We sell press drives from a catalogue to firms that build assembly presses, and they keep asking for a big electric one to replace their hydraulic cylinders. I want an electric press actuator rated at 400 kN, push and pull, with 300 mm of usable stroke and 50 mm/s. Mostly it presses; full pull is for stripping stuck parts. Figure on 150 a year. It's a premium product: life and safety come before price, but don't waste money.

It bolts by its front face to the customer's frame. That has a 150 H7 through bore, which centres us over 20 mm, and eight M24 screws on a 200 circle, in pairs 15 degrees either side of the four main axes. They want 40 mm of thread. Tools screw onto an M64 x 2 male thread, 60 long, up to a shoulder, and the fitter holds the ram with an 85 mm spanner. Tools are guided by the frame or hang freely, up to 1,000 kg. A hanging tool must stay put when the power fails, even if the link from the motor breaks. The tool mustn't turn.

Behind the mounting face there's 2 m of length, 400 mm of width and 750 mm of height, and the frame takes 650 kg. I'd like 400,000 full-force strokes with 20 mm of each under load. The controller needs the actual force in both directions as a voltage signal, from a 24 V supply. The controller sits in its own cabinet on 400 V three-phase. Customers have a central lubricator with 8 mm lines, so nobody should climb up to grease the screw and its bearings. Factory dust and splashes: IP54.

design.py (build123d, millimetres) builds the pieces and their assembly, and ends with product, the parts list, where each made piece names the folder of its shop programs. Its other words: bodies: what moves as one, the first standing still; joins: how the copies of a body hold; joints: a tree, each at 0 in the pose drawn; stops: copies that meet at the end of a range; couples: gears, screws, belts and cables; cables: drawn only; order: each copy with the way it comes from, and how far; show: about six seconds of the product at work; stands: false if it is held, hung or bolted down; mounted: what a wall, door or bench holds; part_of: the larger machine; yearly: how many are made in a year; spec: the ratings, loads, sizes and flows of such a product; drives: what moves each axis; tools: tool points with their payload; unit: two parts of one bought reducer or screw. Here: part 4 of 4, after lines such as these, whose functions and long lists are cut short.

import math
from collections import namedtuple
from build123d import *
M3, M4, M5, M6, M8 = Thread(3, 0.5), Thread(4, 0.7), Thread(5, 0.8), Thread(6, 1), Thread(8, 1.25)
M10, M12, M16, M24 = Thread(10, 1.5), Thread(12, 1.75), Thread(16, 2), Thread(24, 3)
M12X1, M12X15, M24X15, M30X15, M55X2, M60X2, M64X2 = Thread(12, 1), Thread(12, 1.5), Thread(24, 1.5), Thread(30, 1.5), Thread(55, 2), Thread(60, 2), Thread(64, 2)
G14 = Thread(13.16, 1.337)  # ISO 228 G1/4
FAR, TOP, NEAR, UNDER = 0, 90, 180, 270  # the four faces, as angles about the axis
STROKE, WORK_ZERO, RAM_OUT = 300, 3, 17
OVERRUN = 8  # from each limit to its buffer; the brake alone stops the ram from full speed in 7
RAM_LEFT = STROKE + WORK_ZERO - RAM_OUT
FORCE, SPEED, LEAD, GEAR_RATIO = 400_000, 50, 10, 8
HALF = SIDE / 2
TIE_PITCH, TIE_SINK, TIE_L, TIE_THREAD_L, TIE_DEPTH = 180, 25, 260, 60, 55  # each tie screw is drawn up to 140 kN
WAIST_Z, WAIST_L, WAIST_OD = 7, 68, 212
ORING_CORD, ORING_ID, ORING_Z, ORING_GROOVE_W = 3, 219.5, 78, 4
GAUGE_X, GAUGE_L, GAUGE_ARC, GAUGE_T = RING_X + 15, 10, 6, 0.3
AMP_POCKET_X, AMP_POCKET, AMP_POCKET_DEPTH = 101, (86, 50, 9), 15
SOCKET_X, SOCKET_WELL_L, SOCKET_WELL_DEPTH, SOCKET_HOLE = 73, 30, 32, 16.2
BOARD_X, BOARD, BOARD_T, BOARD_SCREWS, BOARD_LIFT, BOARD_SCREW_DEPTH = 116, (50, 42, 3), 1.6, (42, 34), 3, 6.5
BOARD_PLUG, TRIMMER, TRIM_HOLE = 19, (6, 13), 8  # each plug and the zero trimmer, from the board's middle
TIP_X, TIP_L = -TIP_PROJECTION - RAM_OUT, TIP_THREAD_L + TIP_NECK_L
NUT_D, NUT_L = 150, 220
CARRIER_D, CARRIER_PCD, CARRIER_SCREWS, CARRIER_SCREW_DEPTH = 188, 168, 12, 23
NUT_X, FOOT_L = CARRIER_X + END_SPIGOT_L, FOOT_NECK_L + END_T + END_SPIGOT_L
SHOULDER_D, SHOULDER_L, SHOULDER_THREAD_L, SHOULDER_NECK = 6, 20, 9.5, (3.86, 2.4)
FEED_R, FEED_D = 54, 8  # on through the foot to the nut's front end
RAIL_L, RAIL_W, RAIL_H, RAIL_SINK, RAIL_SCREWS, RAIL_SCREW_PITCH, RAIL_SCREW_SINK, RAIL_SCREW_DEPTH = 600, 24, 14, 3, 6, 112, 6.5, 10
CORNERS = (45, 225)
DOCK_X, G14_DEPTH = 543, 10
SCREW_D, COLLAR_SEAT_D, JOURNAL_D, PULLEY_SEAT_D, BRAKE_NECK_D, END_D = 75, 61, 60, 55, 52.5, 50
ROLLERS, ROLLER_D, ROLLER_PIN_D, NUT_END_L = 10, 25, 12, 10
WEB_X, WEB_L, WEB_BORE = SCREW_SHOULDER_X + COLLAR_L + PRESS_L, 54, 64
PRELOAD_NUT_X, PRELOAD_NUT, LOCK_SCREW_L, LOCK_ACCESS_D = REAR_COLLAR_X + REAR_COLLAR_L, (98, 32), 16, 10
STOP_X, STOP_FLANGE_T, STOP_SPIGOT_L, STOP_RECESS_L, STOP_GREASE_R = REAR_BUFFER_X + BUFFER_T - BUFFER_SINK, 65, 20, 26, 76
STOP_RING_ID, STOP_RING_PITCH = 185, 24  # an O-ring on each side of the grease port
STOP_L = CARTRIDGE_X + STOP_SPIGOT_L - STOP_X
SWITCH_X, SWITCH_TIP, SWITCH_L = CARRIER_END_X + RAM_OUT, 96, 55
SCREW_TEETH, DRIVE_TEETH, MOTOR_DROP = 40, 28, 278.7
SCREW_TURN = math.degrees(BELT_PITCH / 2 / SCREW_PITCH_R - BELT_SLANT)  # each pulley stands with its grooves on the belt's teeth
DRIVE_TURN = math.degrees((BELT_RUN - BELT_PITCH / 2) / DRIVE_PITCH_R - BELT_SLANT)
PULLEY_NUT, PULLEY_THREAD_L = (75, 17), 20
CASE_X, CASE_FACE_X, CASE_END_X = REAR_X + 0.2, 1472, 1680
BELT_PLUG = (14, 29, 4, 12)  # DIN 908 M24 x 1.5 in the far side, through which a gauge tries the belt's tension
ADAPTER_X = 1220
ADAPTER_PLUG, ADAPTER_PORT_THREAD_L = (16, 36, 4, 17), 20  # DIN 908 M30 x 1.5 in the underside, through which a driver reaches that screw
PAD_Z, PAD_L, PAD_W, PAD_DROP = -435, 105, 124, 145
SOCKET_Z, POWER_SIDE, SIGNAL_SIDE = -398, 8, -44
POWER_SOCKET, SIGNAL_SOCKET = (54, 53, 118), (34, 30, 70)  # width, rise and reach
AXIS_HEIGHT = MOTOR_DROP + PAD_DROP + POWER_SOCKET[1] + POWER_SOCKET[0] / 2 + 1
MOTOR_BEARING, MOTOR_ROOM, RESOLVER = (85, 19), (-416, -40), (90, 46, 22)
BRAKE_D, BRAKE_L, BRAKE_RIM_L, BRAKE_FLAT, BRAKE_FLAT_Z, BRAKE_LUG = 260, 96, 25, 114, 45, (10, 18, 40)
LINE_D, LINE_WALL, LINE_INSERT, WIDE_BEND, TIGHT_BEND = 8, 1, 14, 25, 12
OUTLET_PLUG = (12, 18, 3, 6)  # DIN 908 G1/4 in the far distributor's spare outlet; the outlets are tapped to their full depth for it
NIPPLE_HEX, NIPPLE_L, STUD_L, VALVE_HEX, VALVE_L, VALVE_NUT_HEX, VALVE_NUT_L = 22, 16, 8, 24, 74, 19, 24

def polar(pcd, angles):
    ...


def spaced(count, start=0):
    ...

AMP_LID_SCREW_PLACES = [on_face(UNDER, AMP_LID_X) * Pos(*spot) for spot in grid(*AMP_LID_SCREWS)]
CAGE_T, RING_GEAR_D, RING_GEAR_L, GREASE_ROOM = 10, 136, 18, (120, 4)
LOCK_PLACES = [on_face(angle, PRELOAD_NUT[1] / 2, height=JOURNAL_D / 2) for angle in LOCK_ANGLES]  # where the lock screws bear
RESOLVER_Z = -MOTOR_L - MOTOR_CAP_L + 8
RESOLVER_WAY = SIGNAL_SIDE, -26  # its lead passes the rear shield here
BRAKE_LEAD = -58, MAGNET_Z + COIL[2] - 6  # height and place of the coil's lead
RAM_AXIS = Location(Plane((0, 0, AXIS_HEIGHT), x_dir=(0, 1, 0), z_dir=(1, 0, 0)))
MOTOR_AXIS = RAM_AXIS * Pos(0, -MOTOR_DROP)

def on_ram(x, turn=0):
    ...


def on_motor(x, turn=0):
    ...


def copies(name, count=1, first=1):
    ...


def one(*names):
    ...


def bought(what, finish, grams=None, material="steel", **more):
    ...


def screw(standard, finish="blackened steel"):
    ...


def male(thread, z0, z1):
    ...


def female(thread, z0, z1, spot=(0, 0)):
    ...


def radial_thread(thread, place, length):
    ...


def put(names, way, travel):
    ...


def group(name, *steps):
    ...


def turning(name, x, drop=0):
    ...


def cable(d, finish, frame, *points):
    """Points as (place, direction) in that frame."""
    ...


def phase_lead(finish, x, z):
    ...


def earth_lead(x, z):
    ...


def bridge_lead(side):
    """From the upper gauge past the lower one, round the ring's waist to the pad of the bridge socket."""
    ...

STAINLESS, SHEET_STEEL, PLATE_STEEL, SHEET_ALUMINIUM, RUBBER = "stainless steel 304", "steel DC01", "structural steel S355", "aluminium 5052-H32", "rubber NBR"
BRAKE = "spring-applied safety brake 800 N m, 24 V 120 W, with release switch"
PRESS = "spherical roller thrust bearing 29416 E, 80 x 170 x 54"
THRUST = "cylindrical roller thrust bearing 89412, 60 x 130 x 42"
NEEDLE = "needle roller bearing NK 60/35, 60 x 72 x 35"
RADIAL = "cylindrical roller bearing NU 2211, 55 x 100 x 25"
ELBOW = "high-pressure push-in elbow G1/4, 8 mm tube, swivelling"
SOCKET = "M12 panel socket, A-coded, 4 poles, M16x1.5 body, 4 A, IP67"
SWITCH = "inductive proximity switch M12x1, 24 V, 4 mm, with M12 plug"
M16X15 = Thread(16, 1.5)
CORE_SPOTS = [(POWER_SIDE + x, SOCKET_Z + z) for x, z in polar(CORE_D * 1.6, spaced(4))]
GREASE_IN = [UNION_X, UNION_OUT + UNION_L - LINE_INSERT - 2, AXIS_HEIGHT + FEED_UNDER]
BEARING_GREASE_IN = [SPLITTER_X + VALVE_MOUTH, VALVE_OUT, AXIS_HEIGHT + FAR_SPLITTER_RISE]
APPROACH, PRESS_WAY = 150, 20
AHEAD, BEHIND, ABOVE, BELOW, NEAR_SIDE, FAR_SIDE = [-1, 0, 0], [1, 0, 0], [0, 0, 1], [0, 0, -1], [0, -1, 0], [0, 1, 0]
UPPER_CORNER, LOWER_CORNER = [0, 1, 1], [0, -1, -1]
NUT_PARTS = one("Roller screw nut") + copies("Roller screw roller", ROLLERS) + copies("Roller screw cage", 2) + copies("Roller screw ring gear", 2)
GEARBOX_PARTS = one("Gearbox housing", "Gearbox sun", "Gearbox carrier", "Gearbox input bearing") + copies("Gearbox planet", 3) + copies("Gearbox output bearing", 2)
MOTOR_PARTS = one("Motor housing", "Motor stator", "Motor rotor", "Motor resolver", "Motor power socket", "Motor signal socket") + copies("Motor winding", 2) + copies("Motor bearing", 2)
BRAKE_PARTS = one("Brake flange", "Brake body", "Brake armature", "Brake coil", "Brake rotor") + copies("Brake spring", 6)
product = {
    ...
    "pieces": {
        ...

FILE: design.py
        "Brake body": bought(BRAKE, "#303232 paint", 18000),
        "Brake armature": bought(BRAKE, "grey steel", 3400),
        "Brake coil": bought(BRAKE, "copper", 1900, "copper"),
        "Brake spring": bought(BRAKE, "bright steel", 20),
        "Brake rotor": bought(BRAKE, "grey steel", 2200),
        "Screw pulley": bought("timing pulley 14M ISO 13050, 40 teeth, 92 wide, no flanges, bore 55 H7 with keyway", "blackened steel", 11200),
        "Drive pulley": bought("timing pulley 14M ISO 13050, 28 teeth, 92 wide, no flanges, bore 55 H7 with keyway", "blackened steel", 5600),
        "Belt": bought("timing belt 14M ISO 13050, carbon cords, 85 wide, endless, 1036 long, 74 teeth", "black rubber", 700, "rubber", flexible=True),
        "Press bearing shaft washer": bought(PRESS, "bright steel", 1800),
        "Press bearing rollers": bought(PRESS, "grey steel", 1100),
        "Press bearing housing washer": bought(PRESS, "bright steel", 1900),
        "Thrust bearing housing washer": bought(THRUST, "bright steel", 1100),
        "Thrust bearing rollers": bought(THRUST, "brass", 650),
        "Thrust bearing shaft washer": bought(THRUST, "bright steel", 1100),
        "Needle bearing ring": bought(NEEDLE, "bright steel", 160),
        "Needle bearing needles": bought(NEEDLE, "bright steel", 90),
        "Radial bearing outer ring": bought(RADIAL, "bright steel", 340),
        "Radial bearing rollers": bought(RADIAL, "brass", 270),
        "Radial bearing inner ring": bought(RADIAL, "bright steel", 200),
        "Preload nut": bought("precision locknut M60x2, 98 x 32, heavy series, two radial lock screws", "blackened steel", 1100,
                              threads=[female(M60X2, 0, PRELOAD_NUT[1])] + [radial_thread(M8, place, (PRELOAD_NUT[0] - JOURNAL_D) / 2) for place in LOCK_PLACES]),
        "Lock screw": bought("brass-tipped set screw M8x16", "blackened steel", 5, threads=[male(M8, 0, -LOCK_SCREW_L)]),
        "Support washer": bought("support washer DIN 988 S 55 x 68 x 3, hardened", "bright steel", 30),
        "Pulley nut": bought("self-locking slotted nut GUK M55x2, 75 x 17, nylon insert", "zinc steel", 220, threads=[female(M55X2, 0, PULLEY_NUT[1])]),
        "Guide ring": bought("piston guide ring 190 x 185 x 25, PTFE and carbon", "black plastic", 75, "PTFE"),
        "Wiper": bought("metal-cased rod wiper 100 x 112 x 8", "bright steel", 45, RUBBER),
        "Rod seal": bought("rod seal 100 x 112 x 12, polyurethane u-cup", "black rubber", 20, "TPU"),
        "Shaft seal": bought("rotary shaft seal 70 x 90 x 10, type A, nbr", "black rubber", 55, RUBBER),
        "O-ring": {"bought": f"ORING {ORING_ID}x{ORING_CORD}"},
        "Sleeve O-ring": {"bought": f"ORING {STOP_RING_ID}x{ORING_CORD}"},
        "Shoe O-ring": bought("O-ring 128 x 3, NBR 70, laid in a long groove", "black rubber", 3.5, RUBBER),
        "Shaft circlip": bought("shaft circlip DIN 471 50 x 2, groove 47 x 2.15", "blackened spring steel", 9.8, "spring steel"),
        "Bore circlip": bought("bore circlip DIN 472 100 x 3, groove 103.5 x 3.15", "blackened spring steel", 43.4, "spring steel"),
        "Nut key": bought("parallel key DIN6885 A 20 x 12 x 80", "bright steel", 140),
        "Screw key": bought("parallel key DIN6885 A 16 x 10 x 80", "bright steel", 96),
        "Output key": bought("parallel key DIN6885 A 16 x 10 x 80", "bright steel", 96),
        "Brake key": bought("parallel key DIN6885 A 14 x 9 x 56", "bright steel", 52),
        "Motor key": bought("parallel key DIN6885 A 10 x 8 x 56", "bright steel", 34),
        "Dust cap": bought("hole plug 84 mm, polyethylene", "black plastic", 18, "LDPE"),
        "Trim plug": bought("blanking plug for an 8 mm hole in 3 mm sheet, nbr", "black rubber", 0.6, RUBBER),
        "Strain gauge": bought("foil strain gauge T rosette, 2 x 350 ohm", "orange plastic", 0.1, "polyimide"),
        "Bridge socket": bought("keyed socket JST ZH, 4 poles, on a bondable solder terminal", "white plastic", 0.3, "PA6"),
        "Force socket": bought(SOCKET, "nickel", 21, "brass", threads=[male(M16X15, -15, 0)]),
        "Socket nut": bought("panel nut M16x1.5", "nickel", 3, "brass", threads=[female(M16X15, 0, 3)]),
        "Reference switch": bought(SWITCH, "nickel", 28, "brass", threads=[male(M12X1, 0, SWITCH_L - 10)]),
        "Wheel switch": bought(SWITCH, "nickel", 28, "brass", threads=[male(M12X1, 0, SWITCH_L - 10)]),
        "Switch nut": bought("panel nut M12x1", "nickel", 4, "brass", threads=[female(M12X1, 0, 4)]),
        "Board spacer": bought("aluminium round spacer M3 x 3, plain, outside 6", "aluminium", 0.2, "aluminium"),
        "Port plug": bought("screw plug DIN908 M12x1.5", "zinc steel", 13, threads=[male(M12X15, 0, -12)]),
        "Outlet plug": bought("screw plug DIN908 G1/4", "zinc steel", 16, threads=[male(G14, 0, -OUTLET_PLUG[0])]),
        "Belt plug": bought("screw plug DIN908 M24x1.5", "zinc steel", 59, threads=[male(M24X15, 0, -BELT_PLUG[0])]),
        "Adapter plug": bought("screw plug DIN908 M30x1.5", "zinc steel", 96, threads=[male(M30X15, 0, -ADAPTER_PLUG[0])]),
        "Vent": bought("sintered breather filter G1/4", "brass", 16, "brass", threads=[male(G14, 0, -STUD_L)]),
        "Nipple": bought("hexagon double nipple G1/4", "brass", 60, "brass", threads=[male(G14, 0, -STUD_L), male(G14, NIPPLE_L, NIPPLE_L + STUD_L)]),
        "Metering valve": bought("grease metering valve G1/4, 0.4 cm3, compression fitting for 8 mm tube", "nickel", 260, threads=[female(G14, 0, G14_DEPTH)]),
        "Inlet filter": bought("in-line grease filter G1/4, open both ways, compression fitting for 8 mm tube", "nickel", 260, threads=[female(G14, 0, G14_DEPTH)]),
        "Union": bought("straight compression union ISO 8434-1, 8 mm tube at both ends", "nickel", 55),
        "Elbow stud": bought(ELBOW, "blackened steel", 20, "brass", threads=[male(G14, 0, -STUD_L)]),
        "Elbow body": bought(ELBOW, "black plastic", 10, "PBT"),
        "Clip": bought("P-clip 8 mm, band 20 wide, nylon, M6", "white plastic", 3, "PA6", flexible=True),
        # The cap screws are of class 12.9. All screws are set with thread locker and all grease ports with thread sealant; side covers and case lid lie on flange sealant.
        "Tie screw": bought("socket cap screw ISO 4762 M24x260, 12.9", "blackened steel", 1050, threads=[male(M24, TIE_THREAD_L - TIE_L, -TIE_L)]),
        "Guide screw": screw("ISO4762 M8x35"),
        "Cap screw": screw("ISO4762 M8x35"),
        "Hub screw": screw("ISO4762 M8x35"),
        "Stop screw": screw("ISO10642 M6x20"),
        "Shoe screw": bought("shoulder screw ISO 7379 6x20, M5", "blackened steel", 8, threads=[male(M5, -SHOULDER_NECK[1], -SHOULDER_THREAD_L)]),
        "Lid screw": screw("ISO4762 M8x25"),
        "Board screw": screw("ISO4762 M3x10"),
        "Amplifier screw": screw("ISO4762 M4x10"),
        "Rail screw": screw("ISO4762 M6x16"),
        "Carrier screw": screw("ISO4762 M10x50"),
        "Jack screw": screw("ISO4762 M10x55"),
        "Adapter screw": screw("ISO4762 M12x90"),
        "Brake screw": screw("ISO4762 M12x100"),
        "Pulley screw": screw("ISO4762 M16x45"),
        "Cartridge screw": screw("ISO4762 M16x50"),
        "Case screw": screw("ISO4762 M16x50"),
        "Motor screw": screw("ISO4762 M16x50"),
        "Gearbox screw": screw("ISO4762 M16x70"),
        "Case washer": screw("ISO7089 M16", "zinc steel"),
        "Key screw": screw("ISO10642 M6x16"),
        "Cover screw": screw("ISO10642 M10x35"),
        "Distributor screw": screw("ISO10642 M5x45"),
        "Corner screw": screw("ISO7380 M8x16", "zinc steel"),
        "Clip screw": screw("ISO7380 M6x16"),
        "Plate screw": screw("ISO7380 M4x8", "zinc steel"),
        "Cross plug": screw("ISO4026 M6x6"),
        "End dowel": screw("ISO2338 12x40", "bright steel"),
        "Cover dowel": screw("ISO2338 8x24"),
        "Foot pin": screw("ISO2338 8x24", "bright steel"),
        "Ring pin": screw("ISO2338 4x10", "bright steel"),
        "End diamond pin": bought("diamond locating pin 12 x 40, shank m6, head 11.95, hardened", "bright steel", 29),
        "Cover diamond pin": bought("diamond locating pin 8 x 24, shank m6, head 7.95, hardened", "blackened steel", 8),
    },
    "bodies": {  # rollers, cages and planets go with one of their rings, and the tip bush, which floats, with the screw
        "frame": one("Housing"),
        "ram": one("Ram tip", "Ram tube", "Ram foot", "Nut carrier", "Carrier cap", "Nut key", "Foot pin") + NUT_PARTS + copies("Guide ring", 2) + copies("Carrier screw", 2 * CARRIER_SCREWS)
        + copies("Sliding key", 2) + copies("Key screw", 4) + copies("Grease shoe", 2) + copies("Shoe O-ring", 2) + copies("Shoe screw", 4),
        "spindle": one("Roller screw spindle", "Tip bush", "Thrust collar", "Rear thrust collar", "Needle bearing needles", "Preload nut", "Support washer", "Radial bearing inner ring", "Seal sleeve",
                       "Screw key", "Screw pulley", "Pulley nut", "Brake rotor", "Brake key", "Press bearing shaft washer", "Press bearing rollers", "Thrust bearing shaft washer", "Thrust bearing rollers")
        + copies("Shaft circlip", 2) + copies("Lock screw", 2),
        "gear output": one("Gearbox carrier", "Output key", "Inner rim", "Drive pulley", "Outer rim", "Pulley screw") + copies("Gearbox planet", 3),
        "rotor": one("Motor rotor", "Motor key", "Gearbox sun", "Hub screw"),
    },
    "joins": [
        # Square butt welds by electron beam, right through the wall, with the bores lined up on an expanding mandrel.
        # The ram is stress relieved under gas; each seam is honed flush inside, ground flush outside and tested by ultrasound.
        ["Ram tip-1", "Ram tube-1", "weld"],
        ["Ram foot-1", "Ram tube-1", "weld"],
        *[[name, "Guide sleeve-1", "press"] for name in copies("Guide bush", 2) + one("Wiper")],
        ["Buffer-1", "Guide sleeve-1", "glue"],
        ["Buffer-2", "Stop sleeve-1", "glue"],
        *[[name, "Force ring-1", "glue"] for name in copies("Strain gauge", 4) + one("Bridge socket")],
        *[[name, "Housing-1", "press"] for pin in ("End dowel", "End diamond pin", "Cover dowel", "Cover diamond pin") for name in copies(pin, 2)],
        ["Ring pin-1", "Front block-1", "press"],
        ["Foot pin-1", "Nut carrier-1", "press"],
        ["Needle bearing ring-1", "Bearing cartridge-1", "press"],
        ["Press bearing shaft washer-1", "Thrust collar-1", "press"],
        ["Thrust collar-1", "Roller screw spindle-1", "press"],  # on a seat of its own, so that it passes clear over thread and journal
        ["Thrust bearing shaft washer-1", "Roller screw spindle-1", "press"],
        ["Radial bearing outer ring-1", "Bearing cap-1", "press"],
        ["Bore circlip-1", "Bearing cap-1", "snap"],
        ["Trim plug-1", "Amplifier lid-1", "snap"],
        *[[name, "Roller screw spindle-1", "snap"] for name in copies("Shaft circlip", 2)],
        ["Shaft seal-1", "Bearing cap-1", "press"],
        ["Dust cap-1", "Brake body-1", "press"],
        ["Gearbox sun-1", "Motor rotor-1", "clamp"],  # the hub screw draws the slit collar shut on the keyed shaft
        # The ferrule of a compression fitting bites into each line
        *[[f"{line}-1", valve, "crimp"] for line, valve in (("Upper line", "Metering valve-1"), ("Lower line", "Metering valve-2"), ("Bearing line", "Metering valve-3"), ("Feed line", "Inlet filter-1"),
                                                            ("Feed line", "Union-1"))],
    ],
    "joints": [
        {"name": "stroke", "type": "slide", "on": "frame", "moves": "ram", "at": [NUT_X + NUT_L / 2, 0, AXIS_HEIGHT], "axis": AHEAD, "range": [-RAM_OUT - OVERRUN, RAM_LEFT + OVERRUN]},
        turning("spindle", WEB_X),
        turning("gear output", CASE_FACE_X, MOTOR_DROP),
        turning("rotor", ADAPTER_X, MOTOR_DROP),
    ],
    "stops": [
        {"joint": "stroke", "at": RAM_LEFT + OVERRUN, "between": one("Ram foot", "Buffer")},
        {"joint": "stroke", "at": -RAM_OUT - OVERRUN, "between": ["Carrier cap-1", "Buffer-2"]},
    ],
    "couples": [
        {"follows": "spindle", "drive": "stroke", "ratio": 360 / LEAD, "between": one("Roller screw spindle", "Roller screw nut"), "unit": True},
        {"follows": "gear output", "drive": "spindle", "between": one("Drive pulley", "Screw pulley"), "belt": "Belt-1"},
        {"follows": "rotor", "drive": "gear output", "ratio": GEAR_RATIO, "between": one("Gearbox sun", "Gearbox carrier"), "unit": True},
    ],
    # 90 N m x 8 x 40/28 x 0.95 are 977 N m at the screw. 400 kN take 816 N m in the thread (lead 10, 78%) and 75 in bearings, seals and keys,
    # so 82 N m at the motor, and its 90 N m give 438 kN. 3430 rpm give 50 mm/s.
    "drives": [{"joint": "stroke", "by": one("Motor stator", "Motor rotor"), "rated": FORCE, "peak": 438_000, "speed": SPEED, "brake": True}],
    "tools": [{"on": "Ram tip-1", "at": [TIP_X, 0, AXIS_HEIGHT], "payload_kg": 1000}],  # a guided or hanging tool, which the brake holds
    # The controller stands in its own cabinet; its cables end at the four sockets.
    # 400 V 68 A from the servo inverter, behind the cabinet's 80 A fuses: M40 power socket (70 A, with earth) to the motor's windings.
    # 7 V 10 kHz from the resolver input: M23 signal socket to the resolver and the winding's PT1000.
    # 24 V 5 A from the safety relay: the brake's socket to its coil and release switch. The stop button, in the cabinet, takes the inverter's torque off and drops this relay.
    # 24 V 10 mA from the sensor supply: M12 force socket to the amplifier, which feeds the bridge with 5 V and returns +-1.45 V about its 2.5 V reference for +-400 kN. Its trimmer takes out the tie screws' preload.
    # 24 V 10 mA from the sensor supply: the reference switch's own M12 plug, to a digital input.
    # 24 V 10 mA from the sensor supply: the wheel switch's own M12 plug, to a counting input. When its count and the resolver's differ by a tooth, the controller takes the inverter's torque off and drops the safety relay.
    "cables": [
        *[phase_lead(finish, *spot) for finish, spot in zip(("brown plastic", "black plastic", "grey plastic"), CORE_SPOTS)],
        earth_lead(*CORE_SPOTS[3]),
        cable(4, "orange plastic", on_motor(ADAPTER_X), ((SIGNAL_SIDE, -PAD_DROP - SIGNAL_SOCKET[1], SOCKET_Z), (0, 1, 0)), ((SIGNAL_SIDE, -56, SOCKET_Z), (0, 1, 0)), ((*RESOLVER_WAY, MOTOR_ROOM[0] - 6), (0, 0, -1)),
              ((*RESOLVER_WAY, RESOLVER_Z + RESOLVER[2]), (0, 0, -1))),
        cable(5, "black rubber", on_ram(CASE_END_X), ((-BRAKE_FLAT - BRAKE_LUG[0], *BRAKE_LEAD), (1, 0, 0)), ((-55, *BRAKE_LEAD), (1, 0, 0))),
        bridge_lead(1),
        bridge_lead(-1),
        cable(1.5, "white plastic", RAM_AXIS, ((0, -WAIST_OD / 2 - 2, GAUGE_X), (0, -1, 0)), ((0, 9 - HALF, GAUGE_X), (0, -1, 0)), ((0, 2 - HALF, GAUGE_X - 7), (0, 0, -1)),  # plugged in once the ring is home
              ((0, 2 - HALF, BOARD_X + BOARD_PLUG + 7), (0, 0, -1)), ((0, AMP_POCKET_DEPTH - BOARD_LIFT - BOARD_T - HALF, BOARD_X + BOARD_PLUG), (0, 1, 0))),
        cable(1.5, "grey plastic", RAM_AXIS, ((0, 11 - HALF, SOCKET_X), (0, 1, 0)), ((0, 19 - HALF, SOCKET_X + 6), (0, 0, 1)), ((0, 10 - HALF, SOCKET_X + 12), (0, -1, 0)),
              ((0, 2 - HALF, BOARD_X - BOARD_PLUG - 6), (0, 0, 1)), ((0, AMP_POCKET_DEPTH - BOARD_LIFT - BOARD_T - HALF, BOARD_X - BOARD_PLUG), (0, 1, 0))),
    ],
    "order": [
        group("ram", {"put": one("Ram tube")}, put(one("Ram tip"), AHEAD, 40), put(one("Ram foot"), BEHIND, 40)),
        group("stop", {"put": one("Stop sleeve")}, put(["Buffer-2"], AHEAD, 20), put(["Sleeve O-ring-1"], AHEAD, 130), put(["Sleeve O-ring-2"], BEHIND, 50)),
        group("press bearing", {"put": one("Press bearing shaft washer", "Press bearing rollers", "Press bearing housing washer")}, put(one("Thrust collar"), AHEAD, 50)),
        group("cartridge",
              {"put": one("Bearing cartridge")},
              put(one("Needle bearing ring", "Needle bearing needles"), AHEAD, 130),
              put(["@press bearing"], AHEAD, 100),
              put(["@stop"], AHEAD, 40),
              *[put([f"Stop screw-{k}"], [0, *way], 30) for k, way in enumerate(polar(2, spaced(3, UNDER)), 1)]),
        group("cap", {"put": one("Bearing cap")}, put(one("Radial bearing outer ring", "Radial bearing rollers", "Radial bearing inner ring"), AHEAD, 50), put(one("Bore circlip"), AHEAD, 20), put(one("Shaft seal"), BEHIND, 20)),
        group("screw unit",
              {"put": one("Roller screw spindle") + NUT_PARTS},
              put(one("Nut key"), ABOVE, 20),
              put(one("Nut carrier"), AHEAD, 600),
              put(one("Foot pin"), AHEAD, 30),
              put(["Guide ring-2"], BEHIND, 800),
              put(one("Carrier cap"), BEHIND, 800),
              put(copies("Carrier screw", CARRIER_SCREWS, CARRIER_SCREWS + 1), BEHIND, 60),
              put(["Guide ring-1"], AHEAD, 400),
              put(one("Tip bush"), AHEAD, 50),
              put(["Shaft circlip-1"], AHEAD, 20),
              put(["@ram"], AHEAD, 400),
              put(copies("Carrier screw", CARRIER_SCREWS), AHEAD, 60),
              *[step for k, way in ((1, UPPER_CORNER), (2, LOWER_CORNER))
                for step in (put([f"Shoe O-ring-{k}"], way, 20), put([f"Grease shoe-{k}"], way, 20), put(copies("Shoe screw", 2, 2 * k - 1), way, 50))],
              put(["@cartridge"], BEHIND, 720),
              put(one("Thrust bearing housing washer", "Thrust bearing rollers", "Thrust bearing shaft washer"), BEHIND, 420),
              put(one("Rear thrust collar"), BEHIND, 380),
              put(one("Preload nut"), BEHIND, 360),
              put(["Lock screw-1"], UPPER_CORNER, 80),
              put(["Lock screw-2"], LOWER_CORNER, 80),
              put(one("Support washer"), BEHIND, 320),
              put(["@cap"], BEHIND, 320),
              put(copies("Cap screw", 6), BEHIND, 45),
              put(one("Seal sleeve"), BEHIND, 290)),
        group("sensor ring", {"put": one("Force ring")}, put(["Strain gauge-1"], UPPER_CORNER, 20), put(["Strain gauge-2"], [0, -1, 1], 20), put(["Strain gauge-3"], LOWER_CORNER, 20),
              put(["Strain gauge-4"], [0, 1, -1], 20), put(one("Bridge socket"), BELOW, 20), put(one("O-ring"), BEHIND, 20)),
        group("guide", {"put": one("Guide sleeve")}, put(["Guide bush-1"], AHEAD, 110), put(["Guide bush-2"], BEHIND, 90), put(["Buffer-1"], BEHIND, 20)),
        group("amplifier lid", {"put": one("Amplifier lid")}, put(one("Force socket"), BELOW, 25), put(one("Socket nut"), ABOVE, 20)),
        group("front",
              {"put": one("Front block")},
              put(one("Ring pin"), BEHIND, 100),
              put(["@guide"], BEHIND, 270),
              put(copies("Guide screw", 6), BEHIND, 110),
              put(["@sensor ring"], BEHIND, 100),
              put(copies("Board spacer", 4), BELOW, 25),
              put(one("Amplifier board"), BELOW, 25),
              put(copies("Board screw", 4), BELOW, 30),
              put(one("Lid gasket"), BELOW, 10),
              put(["@amplifier lid"], BELOW, 25),
              put(copies("Amplifier screw", len(AMP_LID_SCREW_PLACES)), BELOW, 20),
              put(one("Trim plug"), BELOW, 15),
              put(one("Port plug"), ABOVE, 25)),
        *[group(name, {"put": [f"Side cover-{k}"]}, put([f"Guide rail-{k}"], way, 20), put(copies("Rail screw", RAIL_SCREWS, 1 + (k - 1) * RAIL_SCREWS), way, 30))
          for name, k, way in (("near cover", 1, FAR_SIDE), ("far cover", 2, NEAR_SIDE))],
        group("near distributor", {"put": ["Distributor-1"]}, put(["Cross plug-1"], ABOVE, 15), put(copies("Nipple", 2), AHEAD, 20), put(copies("Metering valve", 2), AHEAD, 20),
              put(["Nipple-4"], BEHIND, 20), put(["Inlet filter-1"], BEHIND, 20)),
        group("far distributor", {"put": ["Distributor-2"]}, put(["Cross plug-2"], BELOW, 15), put(["Nipple-3", "Outlet plug-1"], AHEAD, 20), put(["Metering valve-3"], AHEAD, 20),
              put(["Nipple-5"], BEHIND, 20), put(["Inlet filter-2"], BEHIND, 20)),
        {"put": one("Housing")},
        put(one("End dowel", "End diamond pin"), AHEAD, 30),
        put(["End dowel-2", "End diamond pin-2"], BEHIND, 30),
        put(one("Cover dowel", "Cover diamond pin"), NEAR_SIDE, 40),
        put(["Cover dowel-2", "Cover diamond pin-2"], FAR_SIDE, 40),
        put(["@screw unit"], BEHIND, 1650),
        put(copies("Cartridge screw", 8), BEHIND, 80),
        put(["Sliding key-1"], NEAR_SIDE, 50),
        put(copies("Key screw", 2), NEAR_SIDE, 60),
        put(["Sliding key-2"], FAR_SIDE, 50),
        put(copies("Key screw", 2, 3), FAR_SIDE, 60),
        put(["@near cover"], NEAR_SIDE, 50),
        put(copies("Cover screw", 6), NEAR_SIDE, 45),
        put(["@far cover"], FAR_SIDE, 50),
        put(copies("Cover screw", 6, 7), FAR_SIDE, 45),
        put(["@front"], AHEAD, 400),

        put(copies("Tie screw", 4), AHEAD, 300),
        put(one("Rod seal"), AHEAD, 150),  # up the tip's ramp, in plain sight
        put(one("Wiper"), AHEAD, 140),
        put(one("Reference switch"), FAR_SIDE, 40),
        put(one("Switch nut"), FAR_SIDE, 40),
        put(copies("Vent", 2), BELOW, 20),
        put(["Elbow stud-1", "Elbow body-1"], UPPER_CORNER, 60),
        put(["Elbow stud-2", "Elbow body-2"], LOWER_CORNER, 60),
        put(["Elbow stud-3", "Elbow body-3"], ABOVE, 20),
        {"put": one("Upper line"), "path": [[LINE_INSERT + 1, 0, 0], [0, 0, 150]]},
        {"put": one("Lower line"), "path": [[LINE_INSERT + 0.5, 0, 0], [0, -60, -60]]},
        {"put": one("Bearing line"), "path": [[-LINE_INSERT - 1, 0, 0], [0, 60, 60]]},
        {"put": ["@near distributor"], "path": [[LINE_INSERT + 2, 0, 0], [0, -60, 0]]},
        put(["Distributor screw-1"], NEAR_SIDE, 55),
        put(["Clip-7"], NEAR_SIDE, 20),
        put(["Clip screw-7"], NEAR_SIDE, 25),
        {"put": one("Feed line"), "path": [[LINE_INSERT + 1, 0, 0], [0, -40, 0]]},
        {"put": ["@far distributor"], "path": [[LINE_INSERT + 2, 0, 0], [0, 60, 0]]},
        put(["Distributor screw-2"], FAR_SIDE, 55),
        put(copies("Clip", 3), ABOVE, 20),
        put(copies("Clip screw", 3), ABOVE, 25),
        put(copies("Clip", 3, 4), BELOW, 20),
        put(copies("Clip screw", 3, 4), BELOW, 25),
        put(one("Front corner cover", "Rear corner cover"), UPPER_CORNER, 40),
        put(copies("Corner screw", 2), ABOVE, 25),
        put(["Front corner cover-2", "Rear corner cover-2"], LOWER_CORNER, 40),
        put(copies("Corner screw", 2, 3), BELOW, 25),
        put(one("Rating plate"), ABOVE, 10),
        put(copies("Plate screw", 2), ABOVE, 15),
        put(one("Belt case"), BEHIND, 330),
        put(copies("Case washer", 4), BEHIND, 260),
        put(copies("Case screw", 4), BEHIND, 300),
        put(one("Tension plate"), BEHIND, 200),
        put(GEARBOX_PARTS, AHEAD, 200),
        {"put": copies("Gearbox screw", 2), "path": [[-72, 0, 0], [0, -60, 0]]},  # they stay slack until the belt is tensioned
        {"put": copies("Gearbox screw", 2, 3), "path": [[-72, 0, 0], [0, 60, 0]]},
        {"put": one("Screw key"), "path": [list((on_ram(0, SCREW_TURN) * Pos(12, 0, 0)).position - RAM_AXIS.position), [240, 0, 0]]},
        put(one("Screw pulley"), BEHIND, 240),
        put(one("Pulley nut"), BEHIND, 150),
        put(one("Inner rim"), BEHIND, 180),
        {"put": one("Output key"), "path": [list((on_motor(0, DRIVE_TURN) * Pos(12, 0, 0)).position - MOTOR_AXIS.position), [240, 0, 0]]},
        put(one("Drive pulley"), BEHIND, 180),
        put(one("Belt"), BEHIND, 240),
        put(one("Outer rim"), BEHIND, 80),
        put(one("Pulley screw"), BEHIND, 110),
        put(one("Jack screw"), BELOW, 65),  # it tensions the belt; then a straight driver tightens the gearbox screws through the input flange, which is still open
        put(one("Belt plug"), FAR_SIDE, 25),
        put(one("Wheel switch"), ABOVE, 60),  # down to a tooth, then two turns back
        put(["Switch nut-2"], ABOVE, 40),
        put(one("Motor adapter"), AHEAD, 90),
        put(copies("Adapter screw", 4), AHEAD, 115),
        group("motor", {"put": MOTOR_PARTS}, put(one("Motor key"), FAR_SIDE, 20)),
        put(["@motor"], AHEAD, 120),
        put(copies("Motor screw", 4), AHEAD, 60),
        put(one("Hub screw"), BELOW, 140),  # once the motor is bolted down, so that no bearing is strained endwise
        put(one("Adapter plug"), BELOW, 25),
        put(one("Case lid"), BEHIND, 100),
        put(copies("Lid screw", 10), BEHIND, 45),
        put(one("Brake key"), FAR_SIDE, 20),
        put(BRAKE_PARTS, BEHIND, 90),
        put(copies("Brake screw", 4), BEHIND, 130),
        put(["Shaft circlip-2"], BEHIND, 50),
        put(one("Dust cap"), BEHIND, 20),
        put(copies("Clip", 2, 8), NEAR_SIDE, 20),
        put(copies("Clip screw", 2, 8), NEAR_SIDE, 25),
        put(["Clip-10"], FAR_SIDE, 20),
        put(["Clip screw-10"], FAR_SIDE, 25),
        put(one("Union"), FAR_SIDE, 25),
    ],
    "show": [
        {"move": {"stroke": APPROACH}, "seconds": APPROACH / SPEED, "steady": True},
        {"move": {"stroke": APPROACH + PRESS_WAY}, "seconds": 0.8},
        {"move": {"stroke": 0}, "seconds": (APPROACH + PRESS_WAY) / SPEED, "steady": True},
    ],
    "stands": False,
    "mounted": one("Front block"),
    "part_of": "press frame",
    "spec": {
        "grams": 575_000,
        "volts": 400,
        "ip": 54,
        "flows": [{"of": "grease", "bar": 40, "in": GREASE_IN, "out": [NUT_X + NUT_END_L - GREASE_ROOM[1] / 2, y, AXIS_HEIGHT + z], "bore": 3} for y, z in polar(2 * FEED_R, CORNERS)]  # inside the nut
        + [{"of": "grease", "bar": 40, "in": BEARING_GREASE_IN, "out": [STOP_X + STOP_L + 3, 0, AXIS_HEIGHT + STOP_GREASE_R], "bore": 3}],
        "mates": [["Ram tip-1", "M64x2"], ["Front block-1", "PCD 200"]],
        "loads": [{"on": "Ram tip-1", "newtons": FORCE, "way": BEHIND, "at": [TIP_X, 0, AXIS_HEIGHT]}],
    },
}
